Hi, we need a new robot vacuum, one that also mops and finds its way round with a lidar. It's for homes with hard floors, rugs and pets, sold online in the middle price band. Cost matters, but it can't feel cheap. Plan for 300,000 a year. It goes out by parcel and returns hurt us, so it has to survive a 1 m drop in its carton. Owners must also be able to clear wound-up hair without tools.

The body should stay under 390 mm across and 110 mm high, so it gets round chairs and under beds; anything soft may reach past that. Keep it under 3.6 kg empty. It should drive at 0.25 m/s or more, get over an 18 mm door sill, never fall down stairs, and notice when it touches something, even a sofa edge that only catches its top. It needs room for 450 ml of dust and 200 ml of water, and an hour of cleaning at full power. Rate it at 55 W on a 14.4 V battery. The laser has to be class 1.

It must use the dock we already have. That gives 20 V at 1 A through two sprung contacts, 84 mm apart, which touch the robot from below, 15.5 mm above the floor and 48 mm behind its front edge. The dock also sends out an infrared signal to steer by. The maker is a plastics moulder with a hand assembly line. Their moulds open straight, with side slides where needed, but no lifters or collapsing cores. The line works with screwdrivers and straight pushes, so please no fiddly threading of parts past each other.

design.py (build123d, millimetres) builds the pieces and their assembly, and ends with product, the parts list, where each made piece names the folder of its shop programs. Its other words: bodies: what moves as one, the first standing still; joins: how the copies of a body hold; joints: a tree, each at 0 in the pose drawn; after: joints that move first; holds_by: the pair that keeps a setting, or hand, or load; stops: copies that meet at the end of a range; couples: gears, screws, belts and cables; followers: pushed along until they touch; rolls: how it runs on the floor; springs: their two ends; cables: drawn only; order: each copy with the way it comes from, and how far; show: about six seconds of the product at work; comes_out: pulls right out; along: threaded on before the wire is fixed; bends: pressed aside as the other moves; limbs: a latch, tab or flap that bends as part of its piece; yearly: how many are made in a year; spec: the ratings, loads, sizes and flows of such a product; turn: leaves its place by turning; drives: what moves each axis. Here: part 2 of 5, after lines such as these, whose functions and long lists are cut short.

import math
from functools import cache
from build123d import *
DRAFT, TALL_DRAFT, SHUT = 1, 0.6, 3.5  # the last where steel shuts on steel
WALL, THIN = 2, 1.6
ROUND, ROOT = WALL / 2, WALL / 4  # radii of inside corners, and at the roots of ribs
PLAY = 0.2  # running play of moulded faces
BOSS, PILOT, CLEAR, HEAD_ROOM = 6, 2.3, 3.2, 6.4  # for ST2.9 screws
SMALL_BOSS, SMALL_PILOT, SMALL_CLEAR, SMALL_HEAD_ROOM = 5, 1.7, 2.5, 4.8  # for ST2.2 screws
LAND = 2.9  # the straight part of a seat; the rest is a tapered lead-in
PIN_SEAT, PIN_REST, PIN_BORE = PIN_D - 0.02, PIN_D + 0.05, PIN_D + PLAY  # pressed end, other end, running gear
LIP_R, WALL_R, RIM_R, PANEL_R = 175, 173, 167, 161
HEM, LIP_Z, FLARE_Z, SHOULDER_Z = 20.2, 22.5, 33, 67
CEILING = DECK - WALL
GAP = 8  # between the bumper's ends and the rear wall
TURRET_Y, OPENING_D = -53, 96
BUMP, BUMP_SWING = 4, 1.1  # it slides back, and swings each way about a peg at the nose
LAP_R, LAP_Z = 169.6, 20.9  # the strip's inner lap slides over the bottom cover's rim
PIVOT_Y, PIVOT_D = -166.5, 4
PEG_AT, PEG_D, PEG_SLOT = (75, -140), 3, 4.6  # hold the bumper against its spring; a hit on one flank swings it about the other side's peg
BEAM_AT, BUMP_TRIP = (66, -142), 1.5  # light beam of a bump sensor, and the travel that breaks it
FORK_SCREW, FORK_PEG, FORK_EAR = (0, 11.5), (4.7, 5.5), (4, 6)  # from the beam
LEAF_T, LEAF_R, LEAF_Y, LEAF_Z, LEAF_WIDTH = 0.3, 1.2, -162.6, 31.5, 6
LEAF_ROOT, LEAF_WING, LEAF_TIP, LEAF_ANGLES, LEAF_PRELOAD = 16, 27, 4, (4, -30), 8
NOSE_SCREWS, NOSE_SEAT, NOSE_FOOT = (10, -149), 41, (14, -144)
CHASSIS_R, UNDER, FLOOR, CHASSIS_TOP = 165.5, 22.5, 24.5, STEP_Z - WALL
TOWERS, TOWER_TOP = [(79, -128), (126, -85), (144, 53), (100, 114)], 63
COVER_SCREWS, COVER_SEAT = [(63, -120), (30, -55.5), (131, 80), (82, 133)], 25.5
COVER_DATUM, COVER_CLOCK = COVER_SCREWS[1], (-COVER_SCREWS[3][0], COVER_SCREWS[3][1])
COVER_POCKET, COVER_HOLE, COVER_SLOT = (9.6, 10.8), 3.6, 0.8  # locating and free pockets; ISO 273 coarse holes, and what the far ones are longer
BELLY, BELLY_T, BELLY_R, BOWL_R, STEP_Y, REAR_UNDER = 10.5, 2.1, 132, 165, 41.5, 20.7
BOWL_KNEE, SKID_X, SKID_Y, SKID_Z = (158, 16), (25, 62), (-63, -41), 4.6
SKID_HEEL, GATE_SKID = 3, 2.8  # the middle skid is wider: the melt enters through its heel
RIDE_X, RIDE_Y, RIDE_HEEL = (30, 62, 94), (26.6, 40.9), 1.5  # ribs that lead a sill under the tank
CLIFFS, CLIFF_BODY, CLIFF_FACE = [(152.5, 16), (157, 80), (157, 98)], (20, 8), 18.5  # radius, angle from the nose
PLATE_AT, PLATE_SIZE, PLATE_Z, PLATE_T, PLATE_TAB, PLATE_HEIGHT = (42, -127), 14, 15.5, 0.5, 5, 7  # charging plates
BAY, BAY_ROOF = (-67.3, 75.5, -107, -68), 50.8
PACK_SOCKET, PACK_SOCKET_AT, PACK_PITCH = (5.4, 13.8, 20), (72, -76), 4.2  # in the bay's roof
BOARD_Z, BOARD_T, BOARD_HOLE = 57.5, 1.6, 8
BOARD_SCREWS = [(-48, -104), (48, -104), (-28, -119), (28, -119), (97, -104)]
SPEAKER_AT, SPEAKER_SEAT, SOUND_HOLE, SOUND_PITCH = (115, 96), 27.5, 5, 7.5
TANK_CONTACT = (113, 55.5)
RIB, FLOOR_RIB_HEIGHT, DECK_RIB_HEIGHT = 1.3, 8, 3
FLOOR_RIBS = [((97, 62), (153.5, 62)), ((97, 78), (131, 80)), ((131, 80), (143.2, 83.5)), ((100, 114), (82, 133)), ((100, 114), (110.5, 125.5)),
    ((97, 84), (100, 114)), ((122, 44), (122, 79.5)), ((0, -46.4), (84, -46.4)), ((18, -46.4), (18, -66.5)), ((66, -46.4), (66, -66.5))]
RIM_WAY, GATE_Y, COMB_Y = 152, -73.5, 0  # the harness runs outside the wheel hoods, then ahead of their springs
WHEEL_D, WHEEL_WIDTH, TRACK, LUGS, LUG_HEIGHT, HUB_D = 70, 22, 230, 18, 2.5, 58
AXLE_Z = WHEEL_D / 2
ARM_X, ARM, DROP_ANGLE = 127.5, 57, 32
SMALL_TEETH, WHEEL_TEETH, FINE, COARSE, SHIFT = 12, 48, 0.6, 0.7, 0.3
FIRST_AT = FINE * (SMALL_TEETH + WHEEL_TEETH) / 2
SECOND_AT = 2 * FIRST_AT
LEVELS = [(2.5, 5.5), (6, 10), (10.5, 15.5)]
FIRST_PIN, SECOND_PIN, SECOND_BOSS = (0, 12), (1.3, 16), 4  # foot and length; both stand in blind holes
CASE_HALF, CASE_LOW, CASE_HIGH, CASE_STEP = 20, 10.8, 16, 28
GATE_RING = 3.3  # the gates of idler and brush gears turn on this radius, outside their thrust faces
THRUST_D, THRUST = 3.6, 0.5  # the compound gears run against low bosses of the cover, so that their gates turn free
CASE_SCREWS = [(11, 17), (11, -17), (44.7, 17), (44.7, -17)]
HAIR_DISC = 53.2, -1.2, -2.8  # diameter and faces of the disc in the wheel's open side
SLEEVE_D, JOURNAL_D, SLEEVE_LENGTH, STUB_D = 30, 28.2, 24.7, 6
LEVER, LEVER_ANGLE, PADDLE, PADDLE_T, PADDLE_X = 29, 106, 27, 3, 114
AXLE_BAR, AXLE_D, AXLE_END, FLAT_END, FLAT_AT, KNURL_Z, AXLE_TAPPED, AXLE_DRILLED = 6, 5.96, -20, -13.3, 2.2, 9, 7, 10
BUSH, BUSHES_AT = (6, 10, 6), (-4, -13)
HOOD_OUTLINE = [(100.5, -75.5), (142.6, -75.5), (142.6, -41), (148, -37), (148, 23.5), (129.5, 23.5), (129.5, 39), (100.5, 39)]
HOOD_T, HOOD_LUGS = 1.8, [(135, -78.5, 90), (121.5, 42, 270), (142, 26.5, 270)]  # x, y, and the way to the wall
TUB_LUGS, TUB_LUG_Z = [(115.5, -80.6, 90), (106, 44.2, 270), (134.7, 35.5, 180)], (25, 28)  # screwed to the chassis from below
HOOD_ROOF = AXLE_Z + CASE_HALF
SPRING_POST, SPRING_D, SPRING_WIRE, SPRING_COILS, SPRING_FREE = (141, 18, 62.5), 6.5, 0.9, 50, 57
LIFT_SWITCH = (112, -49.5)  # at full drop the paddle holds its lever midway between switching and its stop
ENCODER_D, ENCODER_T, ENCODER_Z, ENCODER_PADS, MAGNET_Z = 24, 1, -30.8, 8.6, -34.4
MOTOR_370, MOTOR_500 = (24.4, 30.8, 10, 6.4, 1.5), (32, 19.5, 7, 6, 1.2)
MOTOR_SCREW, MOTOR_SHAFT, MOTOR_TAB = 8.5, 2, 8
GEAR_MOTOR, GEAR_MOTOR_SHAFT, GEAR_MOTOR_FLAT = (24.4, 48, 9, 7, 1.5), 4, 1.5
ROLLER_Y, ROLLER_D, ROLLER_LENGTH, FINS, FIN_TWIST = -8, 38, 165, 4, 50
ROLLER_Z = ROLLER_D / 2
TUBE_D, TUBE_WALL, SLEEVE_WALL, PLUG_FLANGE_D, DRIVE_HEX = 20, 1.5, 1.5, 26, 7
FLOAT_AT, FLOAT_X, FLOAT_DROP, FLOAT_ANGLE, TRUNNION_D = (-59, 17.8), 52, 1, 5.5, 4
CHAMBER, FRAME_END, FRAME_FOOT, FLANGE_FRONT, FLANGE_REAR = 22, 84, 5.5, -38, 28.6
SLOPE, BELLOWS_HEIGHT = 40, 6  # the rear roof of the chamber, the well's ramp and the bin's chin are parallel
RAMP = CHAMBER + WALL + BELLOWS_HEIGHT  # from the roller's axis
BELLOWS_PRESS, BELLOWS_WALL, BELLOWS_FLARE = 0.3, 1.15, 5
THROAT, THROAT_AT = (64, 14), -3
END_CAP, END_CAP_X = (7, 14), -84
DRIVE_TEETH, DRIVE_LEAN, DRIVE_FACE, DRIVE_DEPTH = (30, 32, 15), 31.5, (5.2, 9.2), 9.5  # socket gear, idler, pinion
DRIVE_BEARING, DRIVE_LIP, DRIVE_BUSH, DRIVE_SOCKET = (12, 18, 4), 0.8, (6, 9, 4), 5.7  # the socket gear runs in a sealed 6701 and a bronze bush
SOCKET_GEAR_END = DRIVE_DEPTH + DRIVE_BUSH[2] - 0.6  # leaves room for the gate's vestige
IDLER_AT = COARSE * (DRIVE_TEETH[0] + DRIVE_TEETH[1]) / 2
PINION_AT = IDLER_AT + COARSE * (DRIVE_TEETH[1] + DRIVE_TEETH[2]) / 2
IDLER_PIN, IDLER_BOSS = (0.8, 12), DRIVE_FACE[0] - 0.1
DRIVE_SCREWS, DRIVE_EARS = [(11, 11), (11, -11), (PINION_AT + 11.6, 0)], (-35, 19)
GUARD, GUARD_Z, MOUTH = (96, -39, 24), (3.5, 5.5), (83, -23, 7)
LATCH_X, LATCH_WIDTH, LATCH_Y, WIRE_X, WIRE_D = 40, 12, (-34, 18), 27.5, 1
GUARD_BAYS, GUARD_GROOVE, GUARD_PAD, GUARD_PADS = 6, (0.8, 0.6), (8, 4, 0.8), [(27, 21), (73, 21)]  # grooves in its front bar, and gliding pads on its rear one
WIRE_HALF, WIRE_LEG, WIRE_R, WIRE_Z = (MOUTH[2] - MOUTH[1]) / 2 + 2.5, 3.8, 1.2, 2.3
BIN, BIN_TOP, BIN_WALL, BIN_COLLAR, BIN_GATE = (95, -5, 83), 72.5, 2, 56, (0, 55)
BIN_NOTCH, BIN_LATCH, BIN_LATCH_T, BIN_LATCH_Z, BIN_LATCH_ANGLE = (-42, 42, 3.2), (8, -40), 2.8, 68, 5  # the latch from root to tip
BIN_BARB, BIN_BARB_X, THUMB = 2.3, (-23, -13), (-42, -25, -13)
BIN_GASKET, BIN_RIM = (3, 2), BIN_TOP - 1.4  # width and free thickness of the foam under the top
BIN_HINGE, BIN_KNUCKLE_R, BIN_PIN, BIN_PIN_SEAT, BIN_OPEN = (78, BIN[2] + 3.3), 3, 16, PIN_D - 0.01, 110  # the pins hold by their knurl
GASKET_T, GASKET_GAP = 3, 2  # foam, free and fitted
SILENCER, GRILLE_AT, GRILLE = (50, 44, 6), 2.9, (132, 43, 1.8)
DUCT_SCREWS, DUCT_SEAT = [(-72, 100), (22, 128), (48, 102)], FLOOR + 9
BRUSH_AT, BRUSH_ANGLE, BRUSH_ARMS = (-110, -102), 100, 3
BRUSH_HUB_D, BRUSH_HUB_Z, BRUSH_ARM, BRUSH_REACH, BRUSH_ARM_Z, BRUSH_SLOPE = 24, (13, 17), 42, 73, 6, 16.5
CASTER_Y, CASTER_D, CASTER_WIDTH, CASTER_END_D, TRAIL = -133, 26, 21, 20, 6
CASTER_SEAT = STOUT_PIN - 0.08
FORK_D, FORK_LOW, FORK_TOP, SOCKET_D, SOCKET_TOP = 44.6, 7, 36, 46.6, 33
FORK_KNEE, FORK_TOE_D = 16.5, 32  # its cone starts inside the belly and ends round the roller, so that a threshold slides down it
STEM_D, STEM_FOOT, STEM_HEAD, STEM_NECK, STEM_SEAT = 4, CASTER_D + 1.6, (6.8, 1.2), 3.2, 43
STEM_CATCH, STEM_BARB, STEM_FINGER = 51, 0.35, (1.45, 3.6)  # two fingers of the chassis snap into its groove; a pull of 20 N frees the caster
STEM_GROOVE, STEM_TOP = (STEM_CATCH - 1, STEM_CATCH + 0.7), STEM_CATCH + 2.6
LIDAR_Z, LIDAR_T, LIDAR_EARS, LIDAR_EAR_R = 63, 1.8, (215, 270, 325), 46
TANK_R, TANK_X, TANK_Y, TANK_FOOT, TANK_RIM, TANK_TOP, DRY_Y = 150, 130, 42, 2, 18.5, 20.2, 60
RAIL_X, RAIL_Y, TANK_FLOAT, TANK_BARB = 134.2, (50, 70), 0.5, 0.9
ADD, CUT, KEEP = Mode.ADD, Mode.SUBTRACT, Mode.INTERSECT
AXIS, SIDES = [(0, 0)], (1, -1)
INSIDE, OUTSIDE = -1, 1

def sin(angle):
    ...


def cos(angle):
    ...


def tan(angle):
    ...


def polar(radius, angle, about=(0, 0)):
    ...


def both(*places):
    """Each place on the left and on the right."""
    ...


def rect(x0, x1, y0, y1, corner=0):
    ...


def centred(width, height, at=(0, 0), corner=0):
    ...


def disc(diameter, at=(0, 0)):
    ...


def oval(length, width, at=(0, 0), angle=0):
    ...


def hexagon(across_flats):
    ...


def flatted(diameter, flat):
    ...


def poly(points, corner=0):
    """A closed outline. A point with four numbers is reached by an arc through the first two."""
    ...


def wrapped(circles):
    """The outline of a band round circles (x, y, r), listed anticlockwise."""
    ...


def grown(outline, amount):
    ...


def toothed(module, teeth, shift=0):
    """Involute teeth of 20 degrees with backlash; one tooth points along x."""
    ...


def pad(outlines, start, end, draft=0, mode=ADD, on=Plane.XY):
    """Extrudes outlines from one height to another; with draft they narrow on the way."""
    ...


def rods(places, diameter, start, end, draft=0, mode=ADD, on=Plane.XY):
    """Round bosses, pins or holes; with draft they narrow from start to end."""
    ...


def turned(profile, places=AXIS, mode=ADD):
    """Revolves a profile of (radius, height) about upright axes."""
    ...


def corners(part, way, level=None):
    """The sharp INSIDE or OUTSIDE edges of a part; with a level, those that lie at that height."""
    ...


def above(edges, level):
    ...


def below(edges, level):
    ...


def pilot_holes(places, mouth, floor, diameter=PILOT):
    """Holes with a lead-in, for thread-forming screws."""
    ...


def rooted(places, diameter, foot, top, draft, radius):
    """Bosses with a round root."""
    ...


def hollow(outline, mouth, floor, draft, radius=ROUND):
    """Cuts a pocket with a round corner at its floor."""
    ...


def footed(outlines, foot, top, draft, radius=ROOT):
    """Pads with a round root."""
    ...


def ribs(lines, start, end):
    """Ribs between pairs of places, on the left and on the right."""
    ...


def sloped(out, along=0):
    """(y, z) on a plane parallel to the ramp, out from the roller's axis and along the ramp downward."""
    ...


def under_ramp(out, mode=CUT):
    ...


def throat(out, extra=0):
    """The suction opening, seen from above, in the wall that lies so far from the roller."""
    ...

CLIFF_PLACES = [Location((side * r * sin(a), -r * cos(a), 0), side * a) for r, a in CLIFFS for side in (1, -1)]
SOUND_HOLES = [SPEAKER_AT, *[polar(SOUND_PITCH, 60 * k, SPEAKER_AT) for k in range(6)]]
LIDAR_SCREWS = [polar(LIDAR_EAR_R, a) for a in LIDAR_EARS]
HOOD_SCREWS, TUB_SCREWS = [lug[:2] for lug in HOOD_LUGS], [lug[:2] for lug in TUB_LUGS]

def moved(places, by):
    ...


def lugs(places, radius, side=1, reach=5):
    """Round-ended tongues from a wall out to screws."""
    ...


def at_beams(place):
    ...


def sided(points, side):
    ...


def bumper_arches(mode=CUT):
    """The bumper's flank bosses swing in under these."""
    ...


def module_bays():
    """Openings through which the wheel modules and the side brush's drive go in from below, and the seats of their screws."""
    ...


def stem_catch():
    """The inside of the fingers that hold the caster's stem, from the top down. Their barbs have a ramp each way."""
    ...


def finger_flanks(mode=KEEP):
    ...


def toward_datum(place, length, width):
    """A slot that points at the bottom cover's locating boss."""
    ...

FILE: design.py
@cache
def make_chassis():
    x0, x1, y0, y1 = BAY
    socket, bay = [(0, CASTER_Y)], rect(x0 - 2.2, x1 + 2.2, y0 - 2.2, y1 + 2.2, 4)
    with BuildPart() as chassis:
        turned([(0, UNDER), (CHASSIS_R, UNDER), (CHASSIS_R - 0.5, CHASSIS_TOP), (CHASSIS_R - 1.9, CHASSIS_TOP), (CHASSIS_R - 2.4, FLOOR), (0, FLOOR)], [(0, BUMP)])
        # a comb for the harness on each side, the bin's well, battery bay and exhaust guide
        pad([rect(side * (RIM_WAY - 3.3), side * (CHASSIS_R - 1), COMB_Y - 1, COMB_Y + 1) for side in SIDES], FLOOR, CHASSIS_TOP - 0.5, TALL_DRAFT)
        pad(rect(-BIN[0] - 3, BIN[0] + 3, BIN[1] - 3.2, BIN[2] + 2.8, 1.5 * WALL), UNDER, CEILING, TALL_DRAFT)
        pad(bay, UNDER, BAY_ROOF + WALL, TALL_DRAFT)
        pad(bay, UNDER, BELLY + 4.5, TALL_DRAFT)
        pad(poly([(22, 135), (78, 140), (78, 142.4), (22, 137.4)]), FLOOR, CHASSIS_TOP, TALL_DRAFT)
        fillet(corners(chassis.part, OUTSIDE, BAY_ROOF + WALL), ROUND + 1)
        fillet(below(corners(chassis.part, INSIDE), CHASSIS_TOP - 1), ROUND)
        # gaps in the wall: nose, exhaust, bump sensors
        gaps = [rect(-27, 27, -170, -150), rect(-80, 80, 143.5, 175)] + [rect(x - 8.5, x + 8.5, -160, -135) for x, _ in both(BEAM_AT)]
        pad(gaps, FLOOR, CEILING, -TALL_DRAFT, CUT)
        with BuildPart() as dome:  # the caster's socket
            rooted(socket, SOCKET_D + 2 * WALL, FLOOR, SOCKET_TOP + WALL, DRAFT, ROUND)
            fillet(corners(dome.part, OUTSIDE, SOCKET_TOP + WALL), ROUND + WALL)
        # hollow towers for the shell, seats for the bottom cover, ribs
        rooted(both(*TOWERS), HEAD_ROOM + 4.2, FLOOR, TOWER_TOP, TALL_DRAFT, ROUND)
        rooted(both(*COVER_SCREWS), COVER_POCKET[1] + 3.4, FLOOR, COVER_SEAT + WALL, DRAFT, ROOT)
        rooted(both(*COVER_SCREWS), BOSS, COVER_SEAT + WALL, COVER_SEAT + 10, DRAFT, ROOT)
        ribs(FLOOR_RIBS, FLOOR, FLOOR + FLOOR_RIB_HEIGHT)
        pad([centred(2.7, 4, at) for at in both((RIM_WAY, COMB_Y))], CHASSIS_TOP, BOARD_Z + 2, TALL_DRAFT, CUT)
        bumper_arches()
        # inside the well, with a ramp over the roller
        with BuildPart(mode=CUT) as room:
            pad(rect(-BIN[0] - 0.8, BIN[0] + 0.8, BIN[1] - 0.15, BIN[2] + 0.8), CEILING, FLOOR, TALL_DRAFT)  # its front takes the gasket's push
            under_ramp(RAMP + WALL)
            fillet(below(corners(room.part, OUTSIDE), CEILING), ROUND)
        pad(rect(-BIN[0] - 6, BIN[0] + 6, -45, sloped(RAMP)[0] + 11), UNDER, FLOOR + ROUND, mode=CUT)
        under_ramp(RAMP)
        pad(throat(RAMP + 1), UNDER, CEILING, mode=CUT)
        pad(rect(-GRILLE[0] / 2 - 0.5, GRILLE[0] / 2 + 0.5, BIN[2] - 3, BIN[2] + 6), FLOOR, CEILING, -TALL_DRAFT, CUT)
        pad(rect(THUMB[0], BIN_BARB_X[1] + 1.5, BIN[1] - 5, BIN[1]), CEILING, BIN_LATCH_Z - 1, DRAFT, CUT)
        pad([rect(side * GRILLE[0] / 2, side * (BIN_HINGE[0] + BIN_PIN / 2 + 1.5), BIN[2] - 3, BIN[2] + 6) for side in SIDES], CEILING, BIN_RIM - BIN_KNUCKLE_R - 1, DRAFT, CUT)
        # inside the battery bay and the caster's socket
        with BuildPart(mode=CUT) as room:
            pad(rect(x0 - 0.4, x1 + 0.4, y0 - 0.4, y1 + 0.4, 2), BELLY + 4.5, BAY_ROOF, TALL_DRAFT)
            fillet(corners(room.part, OUTSIDE, BAY_ROOF), ROUND)
            pad(rect(-x0, 1.8 - x0, y0 - 1, y0 + 14), BAY_ROOF, BELLY + 8, TALL_DRAFT, CUT)  # stops the pack short of its leads
            fillet(above(corners(room.part, OUTSIDE), BELLY + 8), ROOT)
        rooted(socket, STEM_D + 9, SOCKET_TOP + WALL, FORK_TOP + WALL, DRAFT, ROUND)
        rooted(socket, STEM_D + 4.6, FORK_TOP + WALL, STEM_SEAT, DRAFT, ROUND)
        hollow(disc(SOCKET_D, *socket), UNDER, SOCKET_TOP, DRAFT)
        rods(socket, STEM_D + 5, SOCKET_TOP, FORK_TOP, DRAFT, CUT)
        rods(socket, STEM_D + 0.1, FORK_TOP, STEM_SEAT, mode=CUT)
        with BuildPart():
            bore, top = stem_catch()[0]
            turned([(bore + STEM_FINGER[0] + 0.1, STEM_SEAT), (bore + STEM_FINGER[0] - 0.1, top), *stem_catch()], socket)
            finger_flanks()
        rods(both(NOSE_SCREWS), SMALL_BOSS, SOCKET_TOP + WALL, NOSE_SEAT, DRAFT)
        pilot_holes(both(NOSE_SCREWS), NOSE_SEAT, SOCKET_TOP + WALL, SMALL_PILOT)
        # saddles of the floating frame, pegs and pivot slot of the bumper, pedestals of the charging plates
        y, z = FLOAT_AT
        cheeks = [(x + out, y) for x, _ in both((FLOAT_X, 0)) for out in (3.3, -3.3)]
        footed([centred(2.6, 10, at) for at in cheeks], UNDER, z - TRUNNION_D / 2 - 0.1, DRAFT)
        seat = TRUNNION_D / 2 + 0.1
        pad(poly([(y - seat, z - 3), (y - seat, z), (y, z + seat, y + seat, z), (y + seat, z - 3)]), -FLOAT_X - 6, FLOAT_X + 6, mode=CUT, on=Plane.YZ)
        rods(both(PEG_AT), PEG_D, UNDER, LAP_Z)
        pad(rect(-7, 7, PIVOT_Y - 1.3, BUMP + 2 - CHASSIS_R, 0.5), UNDER, FLOOR)
        pad(oval(PIVOT_D + 2 * BUMP + 0.6, PIVOT_D + PLAY, (0, PIVOT_Y), 90), UNDER, FLOOR, mode=CUT)
        footed([centred(PLATE_SIZE + 4, PLATE_SIZE + 4, at, 2) for at in both(PLATE_AT)], UNDER, PLATE_Z + PLATE_T, DRAFT)
        hollow([centred(PLATE_SIZE + 0.8, PLATE_SIZE + 0.8, at, 1) for at in both(PLATE_AT)], FLOOR, PLATE_Z + PLATE_T + WALL, DRAFT, ROOT)
        tabs = [(x + out * (PLATE_SIZE / 2 - 0.8), y) for x, y in both(PLATE_AT) for out in SIDES]
        pad([centred(1.8, PLATE_TAB + PLAY, at) for at in tabs], PLATE_Z, PLATE_Z + PLATE_T + WALL, mode=CUT)
        module_bays()
        rods(both(*TOWERS), HEAD_ROOM + 0.8, UNDER, TOWER_TOP - WALL, TALL_DRAFT, CUT)
        rods(both(*TOWERS), CLEAR, TOWER_TOP - WALL, TOWER_TOP, mode=CUT)
        # one round pocket and one slot locate the bottom cover; its other bosses stand free
        close, free = COVER_POCKET
        rods([COVER_DATUM], close, UNDER, COVER_SEAT, DRAFT, CUT)
        pad(toward_datum(COVER_CLOCK, free + 0.4, close), UNDER, COVER_SEAT, DRAFT, CUT)
        rods([at for at in both(*COVER_SCREWS) if at not in (COVER_DATUM, COVER_CLOCK)], free, UNDER, COVER_SEAT, DRAFT, CUT)
        pilot_holes(both(*COVER_SCREWS), COVER_SEAT, COVER_SEAT + 8.6)
        # bosses of duct, main board, lidar and bump sensors
        on_roof = lambda p: x0 < p[0] < x1 and y0 < p[1] < y1
        groups = [(DUCT_SCREWS, DUCT_SEAT, PILOT, 8.6), (BOARD_SCREWS, BOARD_Z, SMALL_PILOT, 5.5), (moved(LIDAR_SCREWS, (0, TURRET_Y)), LIDAR_Z, PILOT, 8.6)]
        for places, top, pilot, depth in groups:
            for foot, some in ((FLOOR, [p for p in places if not on_roof(p)]), (BAY_ROOF + WALL, [p for p in places if on_roof(p)])):
                if some:
                    rooted(some, BOSS + 0.2, foot, top, TALL_DRAFT, ROOT)
                    pilot_holes(some, top, top - depth, pilot)
                    if top - foot > 15:
                        rods(some, 3.4, foot - WALL, top - depth - 1.6, TALL_DRAFT, CUT)
        rods(at_beams(FORK_SCREW), SMALL_BOSS, FLOOR, FLOOR + FORK_EAR[0], DRAFT)
        pilot_holes(at_beams(FORK_SCREW), FLOOR + FORK_EAR[0], FLOOR - 1.05, SMALL_PILOT)
        rods(at_beams(FORK_PEG), 2, FLOOR, FLOOR + 2.5)
        # speaker ring, seats of the tank contacts
        with BuildPart():
            rooted([SPEAKER_AT], SPEAKER_D + 1, FLOOR, SPEAKER_SEAT, 4, ROOT)
            hollow(disc(SPEAKER_D - 3.4, SPEAKER_AT), SPEAKER_SEAT, FLOOR, 4, ROOT)
        rods(SOUND_HOLES, SOUND_HOLE, UNDER, FLOOR, mode=CUT)
        rods(both(TANK_CONTACT), 7.4, FLOOR, FLOOR + 3, DRAFT)
        rods(both(TANK_CONTACT), 3.97, UNDER, FLOOR + 3, mode=CUT)
        rods(both(TANK_CONTACT), 6, UNDER, UNDER + 0.85, mode=CUT)  # the bottom cover traps their flanges here
        pad([place * centred(*CLIFF_BODY) for place in CLIFF_PLACES], UNDER, FLOOR, mode=CUT)
        pad([place * centred(CLIFF_BODY[0] + 4, CLIFF_BODY[1] + 1.6, corner=1.1) for place in CLIFF_PLACES[2:4]], FLOOR, FLOOR + ROUND, mode=CUT)  # their flanges reach into the rim's root
        rods([BIN_GATE], 9, FLOOR, FLOOR - 0.4, mode=CUT)  # clears the bin's gate mark
        pad(centred(PACK_SOCKET[0] + PLAY, PACK_SOCKET[1] + PLAY, PACK_SOCKET_AT), BAY_ROOF, BAY_ROOF + WALL, mode=CUT)
    return chassis.part


def bowl(rise):
    """The belly with the side brush's dish, so far inside its outer face."""
    with BuildPart() as belly:
        knee = BOWL_KNEE[0] - rise * 0.3, BOWL_KNEE[1] + rise * 0.95
        turned([(0, BELLY + rise), (BELLY_R, BELLY + rise), knee, (BOWL_R - rise, HEM + rise * 0.6), (BOWL_R + 0.1 - rise, UNDER), (0, UNDER)])
        turned([(0, BELLY - 1), (BRUSH_ARM + 4, BELLY - 1), (BRUSH_ARM + 4, BELLY - 0.95 + rise), (BRUSH_HUB_D / 2 + 2, BRUSH_HUB_Z[1] + 0.5 + rise),
            (0, BRUSH_HUB_Z[1] + 0.5 + rise)], [BRUSH_AT], CUT)
        pad(poly([(STEP_Y - rise - 0.5, BELLY - 1), (STEP_Y - rise, UNDER), (200, UNDER), (200, BELLY - 1)]), -200, 200, mode=CUT, on=Plane.YZ)
        if rise == BELLY_T:
            fillet([edge for edge in below(corners(belly.part, OUTSIDE), UNDER) if (edge @ 0).Y > STEP_Y - 2 * BELLY_T < (edge @ 1).Y], ROUND)
    return belly.part


def rail_windows():
    return [rect(side * (TANK_X + 1), side * RAIL_X, RAIL_Y[0], RAIL_Y[1]) for side in SIDES]


def make_bottom_cover():
    with BuildPart() as cover:
        add(bowl(0))
        rods(AXIS, 2 * (WALL_R - 2.4), REAR_UNDER, UNDER)
        with BuildPart():  # the root of the step, ahead of the tank
            footed([rect(-200, 200, STEP_Y - 1, STEP_Y - 0.1)], REAR_UNDER, REAR_UNDER - WALL, 2, ROUND)
            rods(AXIS, 2 * BOWL_R - 2 * WALL, BELLY, UNDER, mode=KEEP)
        add(bowl(BELLY_T), mode=CUT)
        pad(rect(-200, 200, -200, GAP + 1), REAR_UNDER, UNDER, mode=CUT)
        with BuildPart():  # screw bosses, and ribs under the floating frame
            rods(both(*COVER_SCREWS), 9.7, BELLY, COVER_SEAT, DRAFT)
            pad([centred(2.4, 9, (x + out, FLOAT_AT[0])) for x, _ in both((FLOAT_X, 0)) for out in (3.4, -3.4)], BELLY + 1, FLOAT_AT[1] - TRUNNION_D / 2 - 0.1, DRAFT)
            pad([rect(x - 10, x + 10, GUARD[2] + 2.6, GUARD[2] + 4.2) for x, _ in both((65, 0))], BELLY + 1, FLOAT_AT[1] - 1 - (FLANGE_REAR - FLOAT_AT[0]) * tan(FLOAT_DROP), DRAFT)
            with BuildPart(mode=KEEP):
                add(bowl(BELLY_T / 2))
                rods(AXIS, 2 * WALL_R, REAR_UNDER + 0.5, COVER_SEAT)
        with BuildPart():  # skids ahead of the roller's guard
            pad([rect(side * x - 0.9, side * x + 0.9, *SKID_Y) for x in SKID_X for side in SIDES], BELLY, SKID_Z, DRAFT)
            pad(rect(-GATE_SKID / 2, GATE_SKID / 2, *SKID_Y), BELLY, SKID_Z, DRAFT)
            pad(poly([(SKID_Y[0], BELLY - 0.1), (SKID_Y[1] - SKID_HEEL, SKID_Z), (SKID_Y[0], SKID_Z)]), -100, 100, mode=CUT, on=Plane.YZ)
        with BuildPart():  # ribs behind the guard take a sill's push off the tank
            pad([rect(side * x - 0.9, side * x + 0.9, *RIDE_Y) for x in RIDE_X for side in SIDES], BELLY, TANK_FOOT, DRAFT)
            pad(poly([(RIDE_Y[0], BELLY - 0.1), (RIDE_Y[1] - RIDE_HEEL, TANK_FOOT), (RIDE_Y[0], TANK_FOOT)]), -100, 100, mode=CUT, on=Plane.YZ)
        near, far = both(*COVER_SCREWS[:2]), both(*COVER_SCREWS[2:])
        rods(near, HEAD_ROOM + 0.4, BELLY - 1, COVER_SEAT - 1.8, DRAFT, CUT)
        rods(near, COVER_HOLE, UNDER, COVER_SEAT, mode=CUT)
        pad([toward_datum(at, HEAD_ROOM - 0.1 + COVER_SLOT, HEAD_ROOM - 0.1) for at in far], REAR_UNDER, COVER_SEAT - 1.8, DRAFT, CUT)
        pad([toward_datum(at, COVER_HOLE + COVER_SLOT, COVER_HOLE) for at in far], UNDER, COVER_SEAT, mode=CUT)
        wheel = [(103, -47), (124.5, -47), (124.5, -66), (142, -66), (147, -48), (147, 22), (128, 22), (128, 37), (103, 37)]
        openings = [rect(-GUARD[0] - 3, GUARD[0] + 3, GUARD[1] - 1.5, GUARD[2] + 2, 2), *[poly(sided(wheel, side), 1.5) for side in SIDES]]
        openings += [place * centred(CLIFF_BODY[0] + 3, CLIFF_BODY[1] + 1, corner=1.5) for place in CLIFF_PLACES]
        openings += [centred(PLATE_SIZE + 5, PLATE_SIZE + 5, at, 2.5) for at in both(PLATE_AT)]
        pad(openings, BELLY - 1, UNDER, mode=CUT)
        rods([(0, CASTER_Y)], SOCKET_D, BELLY - 1, UNDER, mode=CUT)
        rods([BRUSH_AT], 12, BELLY, UNDER, mode=CUT)
        rods(both(TANK_CONTACT), 4, REAR_UNDER, UNDER, mode=CUT)
        rods(SOUND_HOLES, SOUND_HOLE, REAR_UNDER, UNDER, mode=CUT)
        ledge = TANK_RIM - TANK_FLOAT
        for side in SIDES:  # the tank floats in these rails, so that its own weight presses the cloth on the floor
            rail = [(RAIL_X, REAR_UNDER), (RAIL_X, ledge), (TANK_X + 1, ledge), (TANK_X + 1, ledge - THIN), (RAIL_X + 1.7, ledge - THIN), (RAIL_X + 2, REAR_UNDER)]
            pad(poly(sided(rail, side)), -RAIL_Y[1], -RAIL_Y[0], on=Plane.XZ)
        pad(rail_windows(), REAR_UNDER, UNDER, mode=CUT)
    return cover.part


def make_charging_plate():
    half, r, t = PLATE_SIZE / 2, PLATE_T, PLATE_T
    with BuildPart() as plate:
        pad(centred(PLATE_SIZE - 2 * (r + t), PLATE_SIZE), 0, t)
        for side in SIDES:  # two tabs go up through the pedestal; one takes the lead
            c = half - r - t
            tab = [(c, 0), (c + (r + t) * sin(45), (r + t) * (1 - cos(45)), half, r + t), (half, PLATE_HEIGHT), (half - t, PLATE_HEIGHT), (half - t, r + t),
                (c + r * sin(45), t + r * (1 - cos(45)), c, t)]
            pad(poly([tuple(v * side if k % 2 == 0 else v for k, v in enumerate(p)) for p in tab]), -PLATE_TAB / 2, PLATE_TAB / 2, on=Plane.XZ)
    return plate.part


def bent(start, heading, runs, thickness, radius):
    """Outline of a strip that runs from start: (length, bend to the left) after one another. It lies to the left of its line."""
    right, left, at = [start], [polar(thickness, heading + 90, start)], start
    for length, bend in runs:
        at = polar(length, heading, at)
        right.append(at), left.append(polar(thickness, heading + 90, at))
        if bend:
            way = math.copysign(90, bend)
            outer = radius + thickness * (bend > 0)
            centre = polar(outer, heading + way, at)
            for edge, r in ((right, outer), (left, outer - math.copysign(thickness, bend))):
                edge.append((*polar(r, heading - way + bend / 2, centre), *polar(r, heading - way + bend, centre)))
            at, heading = right[-1][2:], heading + bend
    back = [left[-1][-2:]] + [(*b[:2], *a[-2:]) if len(b) == 4 else a[-2:] for a, b in zip(left[-2::-1], left[::-1])]
    return poly(right + back)


def make_bumper_spring():
    half = NOSE_FOOT[0]
    with BuildPart() as spring:
        foot = NOSE_FOOT[1] - LEAF_Y - LEAF_R
        pad(bent((NOSE_FOOT[1], NOSE_SEAT + LEAF_T), 180, [(foot, 90), (NOSE_SEAT - LEAF_R - LEAF_Z, 0)], LEAF_T, LEAF_R), -half, half, on=Plane.YZ)
        with BuildPart() as wings:
            runs = [(LEAF_ROOT, -LEAF_ANGLES[0]), (LEAF_WING, -LEAF_ANGLES[1]), (LEAF_TIP, 0)]
            pad(bent((0, LEAF_Y - LEAF_T), 0, runs, LEAF_T, LEAF_R), LEAF_Z, LEAF_Z + LEAF_WIDTH)
            mirror(wings.part, Plane.YZ)
        rods(both(NOSE_SCREWS), SMALL_CLEAR, NOSE_SEAT, NOSE_SEAT + LEAF_T, mode=CUT)
    return spring.part


# ---------------------------------------------------------------- caster


def barrel(more):
    """Half the caster roller's section, (radius, along its axle), with so much room round it."""
    half, end, crown = CASTER_WIDTH / 2 + more / 2, CASTER_END_D / 2 + more, CASTER_D / 2 + more
    return [(end, -half), (crown, 0, end, half)]


def roller_pocket(more):
    (end, low), (crown, _, _, high) = barrel(more)
    return poly([(low, TRAIL + end), (0, TRAIL + crown, high, TRAIL + end), (high, TRAIL - end), (0, TRAIL - crown, low, TRAIL - end)], 1)


def fork_body(less, rise, top, mode=ADD):
    """A drum on a slanted cone, so far inside the fork's outer face."""
    r = FORK_D / 2 - less
    sections = [(TRAIL, FORK_TOE_D / 2 - less, FORK_LOW + rise), (0, r - 0.2, FORK_KNEE + rise), (0, r, top)]
    add(Solid.make_loft([Wire.make_circle(radius, Plane((0, y, z), x_dir=(0, -1, 0), z_dir=(0, 0, 1))) for y, radius, z in sections], ruled=True), mode=mode)


def make_caster_fork():
    r, roof, low = FORK_D / 2, STEM_FOOT + PLAY, FORK_LOW
    with BuildPart() as fork:
        fork_body(0, 0, FLOOR)
        with BuildPart(mode=CUT):  # cored out from above
            fork_body(1.9, 0.5, FLOOR)
            rods(AXIS, FORK_D, low, low + 2 * WALL, mode=CUT)
        with BuildPart():
            pad(grown(roller_pocket(1), WALL), low, roof + WALL, TALL_DRAFT)
            with BuildPart(mode=KEEP):
                fork_body(0.8, 0, FLOOR)
                rods(AXIS, FORK_D - 1.6, FLOOR, roof + WALL, DRAFT)
        pad(roller_pocket(1), low, roof, TALL_DRAFT, CUT)
        rods(AXIS, STEM_D + 4.4, roof + WALL, FORK_TOP, DRAFT)
        rods(AXIS, STEM_D + PLAY, roof, FORK_TOP, mode=CUT)
        rods([(TRAIL, CASTER_D / 2)], CASTER_SEAT, -r, r, mode=CUT, on=Plane.YZ)
    return fork.part


def make_caster_roller():
    half = CASTER_WIDTH / 2
    with BuildPart() as roller:
        turned([(1.75, -half), *barrel(0), (1.75, half), (1.6, 0)])
        for way in SIDES:  # cored out from both ends
            turned([(3.6, way * half), (CASTER_END_D / 2 - 1.1, way * half), (CASTER_END_D / 2 - 1.25, way), (3.8, way)], mode=CUT)
    return roller.part


def make_caster_stem():
    r, head, neck, (low, high), end = STEM_D / 2, STEM_HEAD[0] / 2, STEM_NECK / 2, STEM_GROOVE, STEM_TOP
    with BuildPart() as stem:
        shank = [(r, STEM_FOOT), (r, low), (neck, low), (neck, high), (r, high), (r, end - 0.9), (r - 0.5, end), (0, end)]
        turned([(0, STEM_FOOT - STEM_HEAD[1]), (head, STEM_FOOT - STEM_HEAD[1]), (head, STEM_FOOT), *shank])
    return stem.part


# ---------------------------------------------------------------- wheel modules


def case_outline():
    return wrapped([(0, 0, SLEEVE_D / 2 + 0.2), (CASE_SCREWS[0][0], 3 - CASE_HALF, 3), (ARM, 0, CASE_HALF), (CASE_SCREWS[0][0], CASE_HALF - 3, 3)])


@cache
def make_left_wheel_arm():
    eye, end = polar(LEVER, LEVER_ANGLE), HOOD_OUTLINE[0][0] - ARM_X - 1.5
    plate = [case_outline(), wrapped([(0, 0, 6), (*eye, 3.6)])]
    with BuildPart() as arm:
        pad(plate, 0, WALL)
        rods([eye], 3, 0, WALL, mode=CUT)
        # the motor's sleeve is the inner journal
        with BuildPart():
            rooted(AXIS, SLEEVE_D, 0, -SLEEVE_LENGTH, 0.8, ROUND)
            pad(plate, 0, end, mode=KEEP)
        rods(AXIS, JOURNAL_D, -SLEEVE_LENGTH, end, DRAFT)
        pad(Rot(Z=90 + DROP_ANGLE) * rect(10, PADDLE, -PADDLE_T / 2, PADDLE_T / 2), 0, PADDLE_X - ARM_X, TALL_DRAFT)  # stop, and trips the lift switch
        pad(Rot(Z=90 + DROP_ANGLE) * rect(10, PADDLE, -PADDLE_T / 2, PADDLE_T / 2), 0, WALL)
        hollow(disc(MOTOR_370[0] + 0.9), end, 0, TALL_DRAFT, ROUND - PLAY)  # clear of the can's rolled edge
        rods(AXIS, MOTOR_370[3] + 0.1, 0, WALL, mode=CUT)
        rods([(0, MOTOR_SCREW), (0, -MOTOR_SCREW)], 2.2, 0, WALL, mode=CUT)
        across, face, back = HAIR_DISC
        with BuildPart():  # a disc in the wheel's open side keeps hair on the tread
            rods([(ARM, 0)], across, 0, back)
            with BuildPart(mode=CUT):
                pad(grown(case_outline(), -THIN), 0, back)
                rods([(ARM, 0)], across - 2 * THIN, 0, back, mode=KEEP)
            with BuildPart(mode=CUT):  # beyond the plate it stays clear of the hood
                rods([(ARM, 0)], across + 1, 0, face)
                pad(case_outline(), 0, face, mode=CUT)
            rods(CASE_SCREWS[2:], SMALL_HEAD_ROOM, 0, back, mode=CUT)
        # bearing boss for two bushes 6 x 10 x 6
        inner = BUSHES_AT[1]
        rooted([(ARM, 0)], BUSH[1] + 4.4, 0, inner, DRAFT, ROUND)
        r = BUSH[1] / 2
        low, high, grip = inner + BUSH[2], BUSHES_AT[0], r - 0.03
        seats = [(r + 0.3, inner), (r + 0.02, inner + 0.3), (grip, low - LAND), (grip, low), (r - 1, low)]
        seats += [(r - 1.1, high), (grip, high), (grip, high + LAND), (r + 0.02, WALL - 0.3), (r + 0.3, WALL)]
        turned([(0, inner), *seats, (0, WALL)], [(ARM, 0)], CUT)
        pad(oval(8, 4.6, (FIRST_AT - 1.5, 0)), 0, FIRST_PIN[0] - 1, DRAFT)
        rods([(SECOND_AT, 0)], 4.6, WALL, SECOND_BOSS, DRAFT)
        for x, (foot, _) in ((FIRST_AT, FIRST_PIN), (SECOND_AT, SECOND_PIN)):
            rods([(x, 0)], PIN_SEAT, foot, SECOND_BOSS, mode=CUT)
        rods(CASE_SCREWS, SMALL_CLEAR, 0, WALL, mode=CUT)
    return arm.part


def make_right_wheel_arm():
    with BuildPart() as arm:
        add(make_left_wheel_arm())
        mirror(about=Plane.XZ, mode=Mode.REPLACE)
    return arm.part


def make_gear_cover():
    def stepped(less):
        with BuildPart() as dish:
            pad(grown(case_outline(), -less) if less else case_outline(), WALL, CASE_HIGH + THIN - less, TALL_DRAFT)
            pad(rect(-30, CASE_STEP - THIN + less, -30, 30), CASE_LOW + THIN - less, 20, -DRAFT, CUT)
            fillet(corners(dish.part, INSIDE), THIN / 2 + less)
            fillet(above(corners(dish.part, OUTSIDE), CASE_LOW - 1), 1.5 * THIN - less)
        return dish.part

    face = CASE_LOW + THIN
    with BuildPart() as cover:
        add(stepped(0))
        add(stepped(THIN), mode=CUT)
        for places, top in ((CASE_SCREWS[:2], CASE_LOW), (CASE_SCREWS[2:], CASE_HIGH)):
            rods(places, SMALL_BOSS, top, WALL, TALL_DRAFT)
            pilot_holes(places, WALL, WALL + 6, SMALL_PILOT)
            rods(places, 2.6, top + THIN, WALL + 7.2, TALL_DRAFT, CUT)
        for x, roof, pin in ((FIRST_AT, CASE_LOW, FIRST_PIN), (SECOND_AT, CASE_HIGH, SECOND_PIN)):
            rods([(x, 0)], 4.4, roof + THIN, sum(pin) + 0.85, DRAFT)
            rods([(x, 0)], THRUST_D, roof, roof - THRUST, DRAFT)
            rods([(x, 0)], PIN_REST, roof - THRUST, sum(pin) + 0.05, mode=CUT)
        rods(AXIS, STUB_D + 3, face, face + 0.7)
        rods(AXIS, STUB_D, face, face + 4, 0.5)  # the outer journal
        rods(AXIS, 3, CASE_LOW, face + 2.5, DRAFT, CUT)
    return cover.part


def pockets(hub, rim, low, high, web=1.8):
    """Leaves a web in the middle of a wheel."""
    for face, floor in ((low, (low + high - web) / 2), (high, (low + high + web) / 2)):
        turned([(hub, face), (rim, face), (rim - 0.1, floor), (hub + 0.1, floor)], mode=CUT)


def pinion(module, teeth, height, bore):
    with BuildPart() as gear:
        pad(toothed(module, teeth, SHIFT), 0, height)
        pad(bore, 0, height, mode=CUT) if isinstance(bore, Sketch) else rods(AXIS, bore, 0, height, mode=CUT)
    return gear.part


def make_wheel_pinion():
    return pinion(FINE, SMALL_TEETH, LEVELS[0][1] - LEVELS[0][0] + 0.6, MOTOR_SHAFT - 0.04)


def make_first_gear():
    (low, high), top = LEVELS[0], CASE_LOW - THRUST - 0.1
    with BuildPart() as gear:
        pad(toothed(FINE, WHEEL_TEETH, -SHIFT), low, high)
        pockets(4.8, 11.6, low, high)
        pad(toothed(FINE, SMALL_TEETH, SHIFT), high, top)
        rods(AXIS, 4.6, WALL + 0.1, low)
        rods(AXIS, PIN_BORE, 0, CASE_LOW, mode=CUT)
    return gear.part


def make_second_gear():
    (low, high), top = LEVELS[1], CASE_HIGH - THRUST - 0.1
    with BuildPart() as gear:
        pad(toothed(FINE, WHEEL_TEETH, -SHIFT), low, high)
        pockets(5.4, 11.6, low, high)
        pad(toothed(COARSE, SMALL_TEETH, SHIFT), high, top)
        rods(AXIS, 4.8, low, SECOND_BOSS + 0.1, DRAFT)
        rods(AXIS, PIN_BORE, 0, CASE_HIGH, mode=CUT)
    return gear.part


def make_axle_gear():
    low, high = LEVELS[2]
    with BuildPart() as gear:
        pad(toothed(COARSE, WHEEL_TEETH, -SHIFT), low, high)
        pockets(5.2, 13.8, low, high, 2.2)
        rods(AXIS, 10.2, low, WALL + 0.1, DRAFT)
        r = AXLE_BAR / 2
        turned([(0, 0), (r + 0.2, 0), (r - 0.04, low - 1), (r - 0.04, high), (0, high)], mode=CUT)  # pressed onto the knurl
    return gear.part

def make_axle():
    r, knurl, top = AXLE_D / 2, AXLE_BAR / 2, LEVELS[2][1]
    tapped, drilled = AXLE_END + AXLE_TAPPED, AXLE_END + AXLE_DRILLED
    with BuildPart() as axle:
        turned([(0, AXLE_END), (r - 0.3, AXLE_END), (r, AXLE_END + 0.3), (r, KNURL_Z), (knurl, KNURL_Z), (knurl, top - 0.3), (knurl - 0.3, top), (0, top)])
        pad(rect(FLAT_AT, 5, -5, 5), AXLE_END, FLAT_END, mode=CUT)
        turned([(0, AXLE_END), (1.5, AXLE_END), (1.5, tapped), (1.25, tapped), (1.25, drilled), (0, drilled + 0.75)], mode=CUT)  # M3
    return axle.part


WHEEL_IN, WHEEL_OUT = (TRACK - WHEEL_WIDTH) / 2 - ARM_X, (TRACK + WHEEL_WIDTH) / 2 - ARM_X


@cache
def make_wheel_hub():
    r, seat = HUB_D / 2, AXLE_END - THIN
    with BuildPart() as hub:
        outside = [(0, seat), (3.3, seat), (3.5, WHEEL_IN), (r - 0.25, WHEEL_IN), (r, WHEEL_OUT)]
        turned([*outside, (r - 1.7, WHEEL_OUT), (r - 2, WHEEL_IN + WALL), (5.4, WHEEL_IN + WALL), (5.2, FLAT_END + 0.1), (0, FLAT_END + 0.1)])
        pad([Rot(Z=60 * k) * rect(4.6, r - 1.2, -0.7, 0.7) for k in range(6)], WHEEL_IN + WALL, FLAT_END - 2, DRAFT)
        pad(flatted(AXLE_D + 0.08, FLAT_AT + 0.04), AXLE_END, 0, mode=CUT)
        rods(AXIS, 3.3, seat, AXLE_END, mode=CUT)
    return hub.part


def make_tyre():
    r, middle, pitch = WHEEL_D / 2, (WHEEL_IN + WHEEL_OUT) / 2, 360 / LUGS
    with BuildPart() as tyre:
        for end, turn in ((WHEEL_IN, 0), (WHEEL_OUT, pitch / 2)):  # two staggered rows of lugs
            lugs = [p for k in range(LUGS) for a in [turn + k * pitch] for p in (polar(r - LUG_HEIGHT, a - 7), polar(r + 0.4, a - 5.2), polar(r + 0.4, a + 5.2),
                polar(r - LUG_HEIGHT, a + 7))]
            pad(poly(lugs), middle, end, DRAFT)
        crown = [(r - 1.8, WHEEL_IN), (r - 0.4, WHEEL_IN + 3), (r, middle), (r - 0.4, WHEEL_OUT - 3), (r - 1.8, WHEEL_OUT)]
        turned([(HUB_D / 2 - 0.25, WHEEL_IN), *crown, (HUB_D / 2, WHEEL_OUT)], mode=KEEP)
    return tyre.part


def hood_plan(more=0):
    """The outline of hood and tub with round corners, so far outside the hood's wall."""
    with BuildSketch() as outline:
        add(grown(poly(HOOD_OUTLINE), more) if more else poly(HOOD_OUTLINE))
        for k, corner in enumerate(HOOD_OUTLINE):
            come, go = Vector(corner) - Vector(HOOD_OUTLINE[k - 1]), Vector(HOOD_OUTLINE[(k + 1) % len(HOOD_OUTLINE)]) - Vector(corner)
            fillet(outline.vertices().sort_by_distance(corner)[0], ROUND + HOOD_T + more if come.cross(go).Z > 0 else ROUND - more)
    return outline.sketch


def pivot_notches(mode=CUT):
    rods([(-ARM, AXLE_Z)], JOURNAL_D + PLAY, HOOD_OUTLINE[0][0] - 2, HOOD_OUTLINE[0][0] + 4, mode=mode, on=Plane.YZ)
    rods([(-ARM, AXLE_Z)], STUB_D + PLAY, HOOD_OUTLINE[1][0] - 3, HOOD_OUTLINE[1][0] + 2, mode=mode, on=Plane.YZ)


def tub_opening(mode=CUT):
    pad(hood_plan(-HOOD_T), AXLE_Z, UNDER, TALL_DRAFT, mode)


@cache
def make_left_wheel_tub():
    inner, (low, high) = HOOD_OUTLINE[0][0], TUB_LUG_Z
    with BuildPart() as tub:
        pad([hood_plan(0.2), *lugs(HOOD_LUGS, 3.4)], low, UNDER)  # fills the opening in the chassis
        pad([hood_plan(0.2), *lugs(HOOD_LUGS, 2.7)], low, AXLE_Z, DRAFT)
        pad(lugs(TUB_LUGS, 4), low, high)
        tub_opening()
        pad(rect(inner, inner + HOOD_T, -ARM - 14, -ARM + 14), UNDER, AXLE_Z - JOURNAL_D / 2 - 4.2, DRAFT)  # saddle of the inner journal
        pivot_notches()
        pilot_holes(HOOD_SCREWS, AXLE_Z, AXLE_Z - 5.5, SMALL_PILOT)
        rods(HOOD_SCREWS, 2.8, UNDER, AXLE_Z - 6.8, DRAFT, CUT)
        rods(TUB_SCREWS, CLEAR, low, high, mode=CUT)
    return tub.part


def make_right_wheel_tub():
    with BuildPart() as tub:
        add(make_left_wheel_tub())
        mirror(about=Plane.YZ, mode=Mode.REPLACE)
    return tub.part


def lift_switch_holes():
    """The outer one stands on a peg, and the inner one takes a screw."""
    return moved(both((SWITCH_PITCH / 2, 0)), LIFT_SWITCH)


@cache
def make_left_wheel_hood():
    inner, outer = HOOD_OUTLINE[0][0], ARM_X + 1.6
    top, face = HOOD_ROOF + HOOD_T, -ARM + PADDLE_T / 2

    def shape(less):
        with BuildPart() as hood:
            pad(hood_plan(-less), AXLE_Z, top - less, TALL_DRAFT)
            fillet(corners(hood.part, OUTSIDE, top - less), 1.4 * HOOD_T - less)
            with BuildPart() as dome:  # over the tyre
                pad(rect(inner + less, outer - less, -39 + less, 39 - less), AXLE_Z, CEILING, TALL_DRAFT)
                rods([(0, AXLE_Z)], WHEEL_D + 5.4 - 2 * less, inner, outer, mode=KEEP, on=Plane.YZ)
                fillet(above(corners(dome.part, OUTSIDE), AXLE_Z), 1.4 * HOOD_T - less)
            if not less:
                fillet(corners(hood.part, INSIDE, top), ROUND)
        return hood.part

    with BuildPart() as hood:
        add(shape(0))
        pad(lugs(HOOD_LUGS, 3.1), AXLE_Z, AXLE_Z + WALL)
        add(shape(HOOD_T), mode=CUT)
        rods(HOOD_SCREWS, SMALL_CLEAR, AXLE_Z, AXLE_Z + WALL, mode=CUT)
        pivot_notches()
        pad([rect(PADDLE_X - 1, ARM_X, -ARM - 16, face), rect(ARM_X - 1, ARM_X + 3, -ARM - 16, -ARM + 13)], HOOD_ROOF, top, mode=CUT)  # slot for paddle and lever
        x, y, z = SPRING_POST
        pad(rect(x - 2, x + 2, y - 1, y + 5), HOOD_ROOF, z + 3.4, DRAFT)
        pad(rect(x - 2.1, x + 2.1, y + 1.8, y + 3.1), z + 3.4, z - 0.6, DRAFT, CUT)  # notch for the spring's hook
        peg, screw = lift_switch_holes()
        rods([peg], SWITCH_HOLE - 0.06, top, top + 3)
        rods([screw], 4.2, HOOD_ROOF, top - 5.8, DRAFT)
        pilot_holes([screw], top, top - 4.8, 1.45)
    return hood.part


def make_right_wheel_hood():
    with BuildPart() as hood:
        add(make_left_wheel_hood())
        mirror(about=Plane.YZ, mode=Mode.REPLACE)
    return hood.part


def spring_ends(side):
    u, v = polar(LEVER, LEVER_ANGLE)
    eye = Vector(side * (ARM_X + 1), u - ARM + 3.7, AXLE_Z + v)
    return eye, Vector(side * SPRING_POST[0], SPRING_POST[1] - 1.2, SPRING_POST[2])


SPRING_LENGTH = (spring_ends(1)[1] - spring_ends(1)[0]).length


def make_suspension_spring():
    with BuildPart() as spring:
        rods(AXIS, SPRING_D, 0, SPRING_LENGTH)
        rods(AXIS, SPRING_D - 2 * SPRING_WIRE, 0, SPRING_LENGTH, mode=CUT)
    return spring.part


def make_encoder_board():
    with BuildPart() as board:
        rods(AXIS, ENCODER_D, 0, ENCODER_T)
        rods(AXIS, MOTOR_370[3] + 0.6, 0, ENCODER_T, mode=CUT)
        rods(both((MOTOR_TAB, 0)), 2, 0, ENCODER_T, mode=CUT)
    return board.part


# ---------------------------------------------------------------- roller module


def gable(out, low):
    """Section of the brush chamber, so far from the roller's axis."""
    eaves = ROLLER_Z + out * (1 - sin(SLOPE)) / cos(SLOPE)
    front = ROLLER_Z + out * (1 - sin(46)) / cos(46)
    ridge = ((ROLLER_Z + out / cos(SLOPE)) - (ROLLER_Z + out / cos(46))) / (tan(SLOPE) + tan(46))
    return poly([(ROLLER_Y - out, low), (ROLLER_Y + out, low), (ROLLER_Y + out, eaves), (ROLLER_Y + ridge, ROLLER_Z + out / cos(SLOPE) - ridge * tan(SLOPE)), (ROLLER_Y - out, front)])


def chamber(out, foot, mode=ADD):
    """The gabled body so far from the roller's axis, with round edges."""
    with BuildPart() as body:
        pad(rect(END_CAP_X + CHAMBER - out, FRAME_END + 5, ROLLER_Y - out, ROLLER_Y + out), foot, 60, TALL_DRAFT)
        pad(gable(out, 0), -100, 100, mode=KEEP, on=Plane.YZ)
        fillet([edge for edge in above(corners(body.part, OUTSIDE), foot) if (edge @ 0.5).X < FRAME_END], ROUND + out - CHAMBER)
    add(body.part, mode=mode)


def ear_holes(mode=CUT):
    rods([(ear, FLOAT_AT[1]) for ear in DRIVE_EARS], PILOT - 0.17, FRAME_END - 8.4, FRAME_END, -TALL_DRAFT, mode, Plane.YZ)


def make_roller_frame():
    y, z = FLOAT_AT
    size, wide, idle = END_CAP[1], CHAMBER + WALL, END_CAP_X - END_CAP[0]
    with BuildPart() as frame:
        body = rect(END_CAP_X - WALL, FRAME_END + 5, ROLLER_Y - wide, ROLLER_Y + wide, ROUND + WALL)
        nest = rect(idle - 2.3, END_CAP_X + 1, ROLLER_Y - size / 2 - 2.3, ROLLER_Y + size / 2 + 2.3, 1.5)
        pad(rect(idle - 4, FRAME_END + 8, FLANGE_FRONT, FLANGE_REAR, 1), z - 1, z + 1)
        chamber(wide, z + 1)
        pad(nest, z + 1, ROLLER_Z + size / 2 + WALL, TALL_DRAFT)
        pad([body, nest], z - 1, FRAME_FOOT, TALL_DRAFT)
        fillet(corners(frame.part, INSIDE), ROUND)
        for x, _ in both((FLOAT_X, 0)):  # arms with trunnions
            with BuildPart():
                pad(wrapped([(y, z, 2.8), (FLANGE_FRONT + 5, z, 2.8)]), x - 1.8, x + 1.8, on=Plane.YZ)
                rods([(y, z)], TRUNNION_D, x - 4.6, x + 4.6, on=Plane.YZ)
        rods([(ear, z) for ear in DRIVE_EARS], BOSS + 0.4, FRAME_END - 10, FRAME_END, on=Plane.YZ)
        chamber(CHAMBER, FRAME_FOOT, CUT)
        hollow(rect(idle - 0.3, END_CAP_X + 2, ROLLER_Y - size / 2 - 0.3, ROLLER_Y + size / 2 + 0.3, 0.8), FRAME_FOOT, ROLLER_Z + size / 2, TALL_DRAFT, ROOT)
        pad(rect(FRAME_END, 120, -80, 80), 0, 60, mode=CUT)
        pad(throat(CHAMBER + 1), ROLLER_Z, 60, mode=CUT)
        ear_holes()
        slots = [(x, at) for x, _ in both((LATCH_X, 0)) for at in LATCH_Y]  # 0.45 wider than the barbs that pass them
        pad([rect(x - LATCH_WIDTH / 2 - 0.5, x + LATCH_WIDTH / 2 + 0.5, at - 1.85 * math.copysign(1, at), at + 0.9 * math.copysign(1, at)) for x, at in slots], z - 2, z + 2, mode=CUT)
    return frame.part


LATCH_CATCH = FLOAT_AT[1] + 1
LATCH_FACE = [(0.5, GUARD_Z[1]), (0.7, LATCH_CATCH - 0.2), (1.6, LATCH_CATCH + 0.7)]


def at_latches(profile, mode=ADD):
    """A profile of (outward, z) between the leaning flanks of each of the guard's latches."""
    with BuildPart() as tabs:
        pad([poly([(at + out * math.copysign(1, at), z) for out, z in profile]) for at in LATCH_Y], -GUARD[0], GUARD[0], on=Plane.YZ)
        pad([centred(LATCH_WIDTH, 100, at) for at in both((LATCH_X, 0))], GUARD_Z[0], LATCH_CATCH + 4, SHUT, KEEP)
    add(tabs.part, mode=mode)


def latch_windows(mode=CUT):
    at_latches([(0.5, GUARD_Z[0]), *LATCH_FACE, (2.7, GUARD_Z[0])], mode)


def make_roller_guard():
    (half, front, rear), (low, high), catch = GUARD, GUARD_Z, LATCH_CATCH
    with BuildPart() as guard:
        pad(rect(-half, half, front, rear, 2), low, high)
        pad(poly([(front - 1, low), (front + 2.2, low), (front - 1, high - 0.6)]), -100, 100, mode=CUT, on=Plane.YZ)  # ramp for carpet edges
        pad(rect(-MOUTH[0], MOUTH[0], MOUTH[1], MOUTH[2], 1), low, high, mode=CUT)
        pad(rect(END_CAP_X - END_CAP[0] + 2, END_CAP_X - 3, ROLLER_Y - 6, ROLLER_Y + 6), high, ROLLER_Z - END_CAP[1] / 2, DRAFT)  # holds the end cap up
        at_latches([(-1.1, high), *LATCH_FACE, (1.6, catch + 1.1), (0.5, catch + 3.2), (-0.6, catch + 3.2)])  # ramps on and off
        latch_windows()
        width, depth = GUARD_GROOVE
        pad([Pos((k - GUARD_BAYS / 2) * WIRE_X, 0) * rect(-width / 2, width / 2, front, MOUTH[1]) for k in range(1, GUARD_BAYS)], low, low + depth, mode=CUT)
        pad([centred(*GUARD_PAD[:2], at, 0.8) for at in both(*GUARD_PADS)], low, low - GUARD_PAD[2], 30)
        rods([(x, y) for x, _ in both((WIRE_X, 0)) for y in (ROLLER_Y - WIRE_HALF, ROLLER_Y + WIRE_HALF)], WIRE_D + 0.05, low, high, mode=CUT)
    return guard.part


def make_guard_wire():
    with BuildPart() as wire:
        with BuildLine(Plane.YZ) as path:
            FilletPolyline((-WIRE_HALF, WIRE_LEG), (-WIRE_HALF, 0), (WIRE_HALF, 0), (WIRE_HALF, WIRE_LEG), radius=WIRE_R)
        with BuildSketch(Plane.XY.offset(WIRE_LEG)):
            with Locations((0, -WIRE_HALF)):
                Circle(WIRE_D / 2)
        sweep(path=path.wire())
    return wire.part


LIP_SECTION = [(MOUTH[2] + 11, GUARD_Z[0]), (MOUTH[2] + 4.5, GUARD_Z[0]), (MOUTH[2] + 1, 0.8), (MOUTH[2] + 1.7, 0.2), (MOUTH[2] + 4.9, GUARD_Z[0] - 1), (MOUTH[2] + 11, GUARD_Z[0] - 1)]


def make_guard_lip():
    with BuildPart() as lip:
        pad(poly(LIP_SECTION), -MOUTH[0], MOUTH[0], on=Plane.YZ)
    return lip.part


def make_bellows():
    """A flange with a thin, flared lip, which suction swings 1 further toward the ramp. It is drawn free."""
    (width, length), top, root = THROAT, BELLOWS_HEIGHT + BELLOWS_PRESS, 3.6
    ring = lambda more, z: (Pos(0, 0, z) * centred(width + 2 * more, length + 2 * more, corner=3 + more)).wire()
    flare = lambda less, foot: Solid.make_loft([ring(root + BELLOWS_FLARE * z / top - less, z) for z in (foot, top)], ruled=True)
    with BuildPart() as bellows:
        add(flare(0, 0))
        add(flare(BELLOWS_WALL, 1), mode=CUT)
        pad(centred(width + 2.4, length + 2.4, corner=4.2), 0, 1, mode=CUT)
    return bellows.part


def make_inlet_gasket():
    width, length = THROAT
    with BuildPart() as gasket:
        pad(centred(width + 10, length + 10, corner=8), 0, GASKET_T)
        pad(centred(width + 2.4, length + 2.4, corner=4.2), 0, GASKET_T, mode=CUT)
    return gasket.part


# The drive's origin is on the roller's axis at the frame's end; x runs toward the motor, z outboard.
DRIVE_TURN = 90 + DRIVE_LEAN
DRIVE_EAR_PLACES = [polar(math.hypot(ear - ROLLER_Y, FLOAT_AT[1] - ROLLER_Z), math.degrees(math.atan2(FLOAT_AT[1] - ROLLER_Z, ear - ROLLER_Y)) - DRIVE_TURN) for ear in DRIVE_EARS]


def drive_outline(less=0):
    return wrapped([(0, 0, 13.4 - less), (PINION_AT, 0, 15.2 - less)])


def make_drive_case():
    with BuildPart() as case:
        with BuildSketch():  # closes the chamber's end
            with Locations(Rot(Z=-DRIVE_TURN)):
                add(Pos(-ROLLER_Y, -ROLLER_Z) * gable(CHAMBER + WALL, FRAME_FOOT))
            add([wrapped([(0, 0, 6), (*ear, 4)]) for ear in DRIVE_EAR_PLACES] + [drive_outline(-0.1)])
        extrude(amount=WALL)
        pad(drive_outline(), WALL, DRIVE_DEPTH, 1.5)
        pad(drive_outline(1.5), DRIVE_DEPTH, WALL, DRAFT, CUT)
        rods(DRIVE_SCREWS, SMALL_BOSS - 0.2, WALL, DRIVE_DEPTH, DRAFT)
        pilot_holes(DRIVE_SCREWS, DRIVE_DEPTH, WALL, SMALL_PILOT)
        r, top = DRIVE_BEARING[1] / 2, DRIVE_LIP + DRIVE_BEARING[2]
        rods(AXIS, 2 * r + 3.2, WALL, top, DRAFT)
        turned([(0, 0), (r - 0.9, 0), (r - 0.8, DRIVE_LIP), (r - 0.04, DRIVE_LIP), (r - 0.04, DRIVE_LIP + LAND), (r + 0.3, top), (0, top)], mode=CUT)  # seat of the 6701
        rods([(IDLER_AT, 0)], 4.6, WALL, IDLER_BOSS, DRAFT)
        rods([(IDLER_AT, 0)], PIN_SEAT, IDLER_PIN[0], IDLER_BOSS, mode=CUT)
        rods([(PINION_AT, 0)], GEAR_MOTOR[3] + 0.1, 0, WALL, mode=CUT)
        rods([(PINION_AT, MOTOR_SCREW), (PINION_AT, -MOTOR_SCREW)], 2.2, 0, WALL, mode=CUT)
        rods(DRIVE_EAR_PLACES, CLEAR, 0, WALL, mode=CUT)
    return case.part


def make_drive_cover():
    with BuildPart() as cover:
        pad(drive_outline(0.1), DRIVE_DEPTH, DRIVE_DEPTH + WALL)
        r, floor = DRIVE_BUSH[1] / 2, DRIVE_DEPTH + DRIVE_BUSH[2]
        rods(AXIS, 2 * r + 3.4, DRIVE_DEPTH + WALL, floor + 1.1, DRAFT)
        turned([(0, DRIVE_DEPTH), (r + 0.3, DRIVE_DEPTH), (r - 0.04, floor - LAND), (r - 0.04, floor), (0, floor)], mode=CUT)  # for a bush 6 x 9 x 4
        rods([(IDLER_AT, 0)], 4.6, DRIVE_DEPTH + WALL, sum(IDLER_PIN) + 1.1, DRAFT)
        rods([(IDLER_AT, 0)], PIN_REST, DRIVE_DEPTH, sum(IDLER_PIN) + 0.05, mode=CUT)
        rods(DRIVE_SCREWS, SMALL_CLEAR, DRIVE_DEPTH, DRIVE_DEPTH + WALL, mode=CUT)
    return cover.part


def make_socket_gear():
    (low, high), bore, end = DRIVE_FACE, DRIVE_BEARING[0], SOCKET_GEAR_END
    with BuildPart() as gear:
        pad(toothed(COARSE, DRIVE_TEETH[0]), low - 0.1, high + 0.2)
        r, shoulder = bore / 2, DRIVE_LIP + DRIVE_BEARING[2]
        turned([(0, -0.2), (r - 0.3, -0.2), (r + 0.04, shoulder - LAND), (r + 0.04, shoulder), (r + 0.7, shoulder), (r + 0.7, low), (0, low)])  # pressed into the bearing
        rods(AXIS, DRIVE_BUSH[0] - 0.1, high, end)
        pad(hexagon(DRIVE_HEX + 0.15), -0.2, DRIVE_SOCKET, TALL_DRAFT, CUT)  # blind, so that no dirt gets into the gears
        rods(AXIS, 2.6, end, DRIVE_SOCKET + THIN, DRAFT, CUT)
        turned([(4, high + 0.2), (7.8, high + 0.2), (7.7, DRIVE_SOCKET + THIN), (4.1, DRIVE_SOCKET + THIN)], mode=CUT)
    return gear.part


def make_idler_gear():
    low, high = DRIVE_FACE
    with BuildPart() as gear:
        pad(toothed(COARSE, DRIVE_TEETH[1], -SHIFT / 2), low, high)
        pockets(GATE_RING + 0.6, 8.4, low, high)
        rods(AXIS, 4.6, high, DRIVE_DEPTH - 0.1)
        rods(AXIS, PIN_BORE, 0, DRIVE_DEPTH, mode=CUT)
    return gear.part
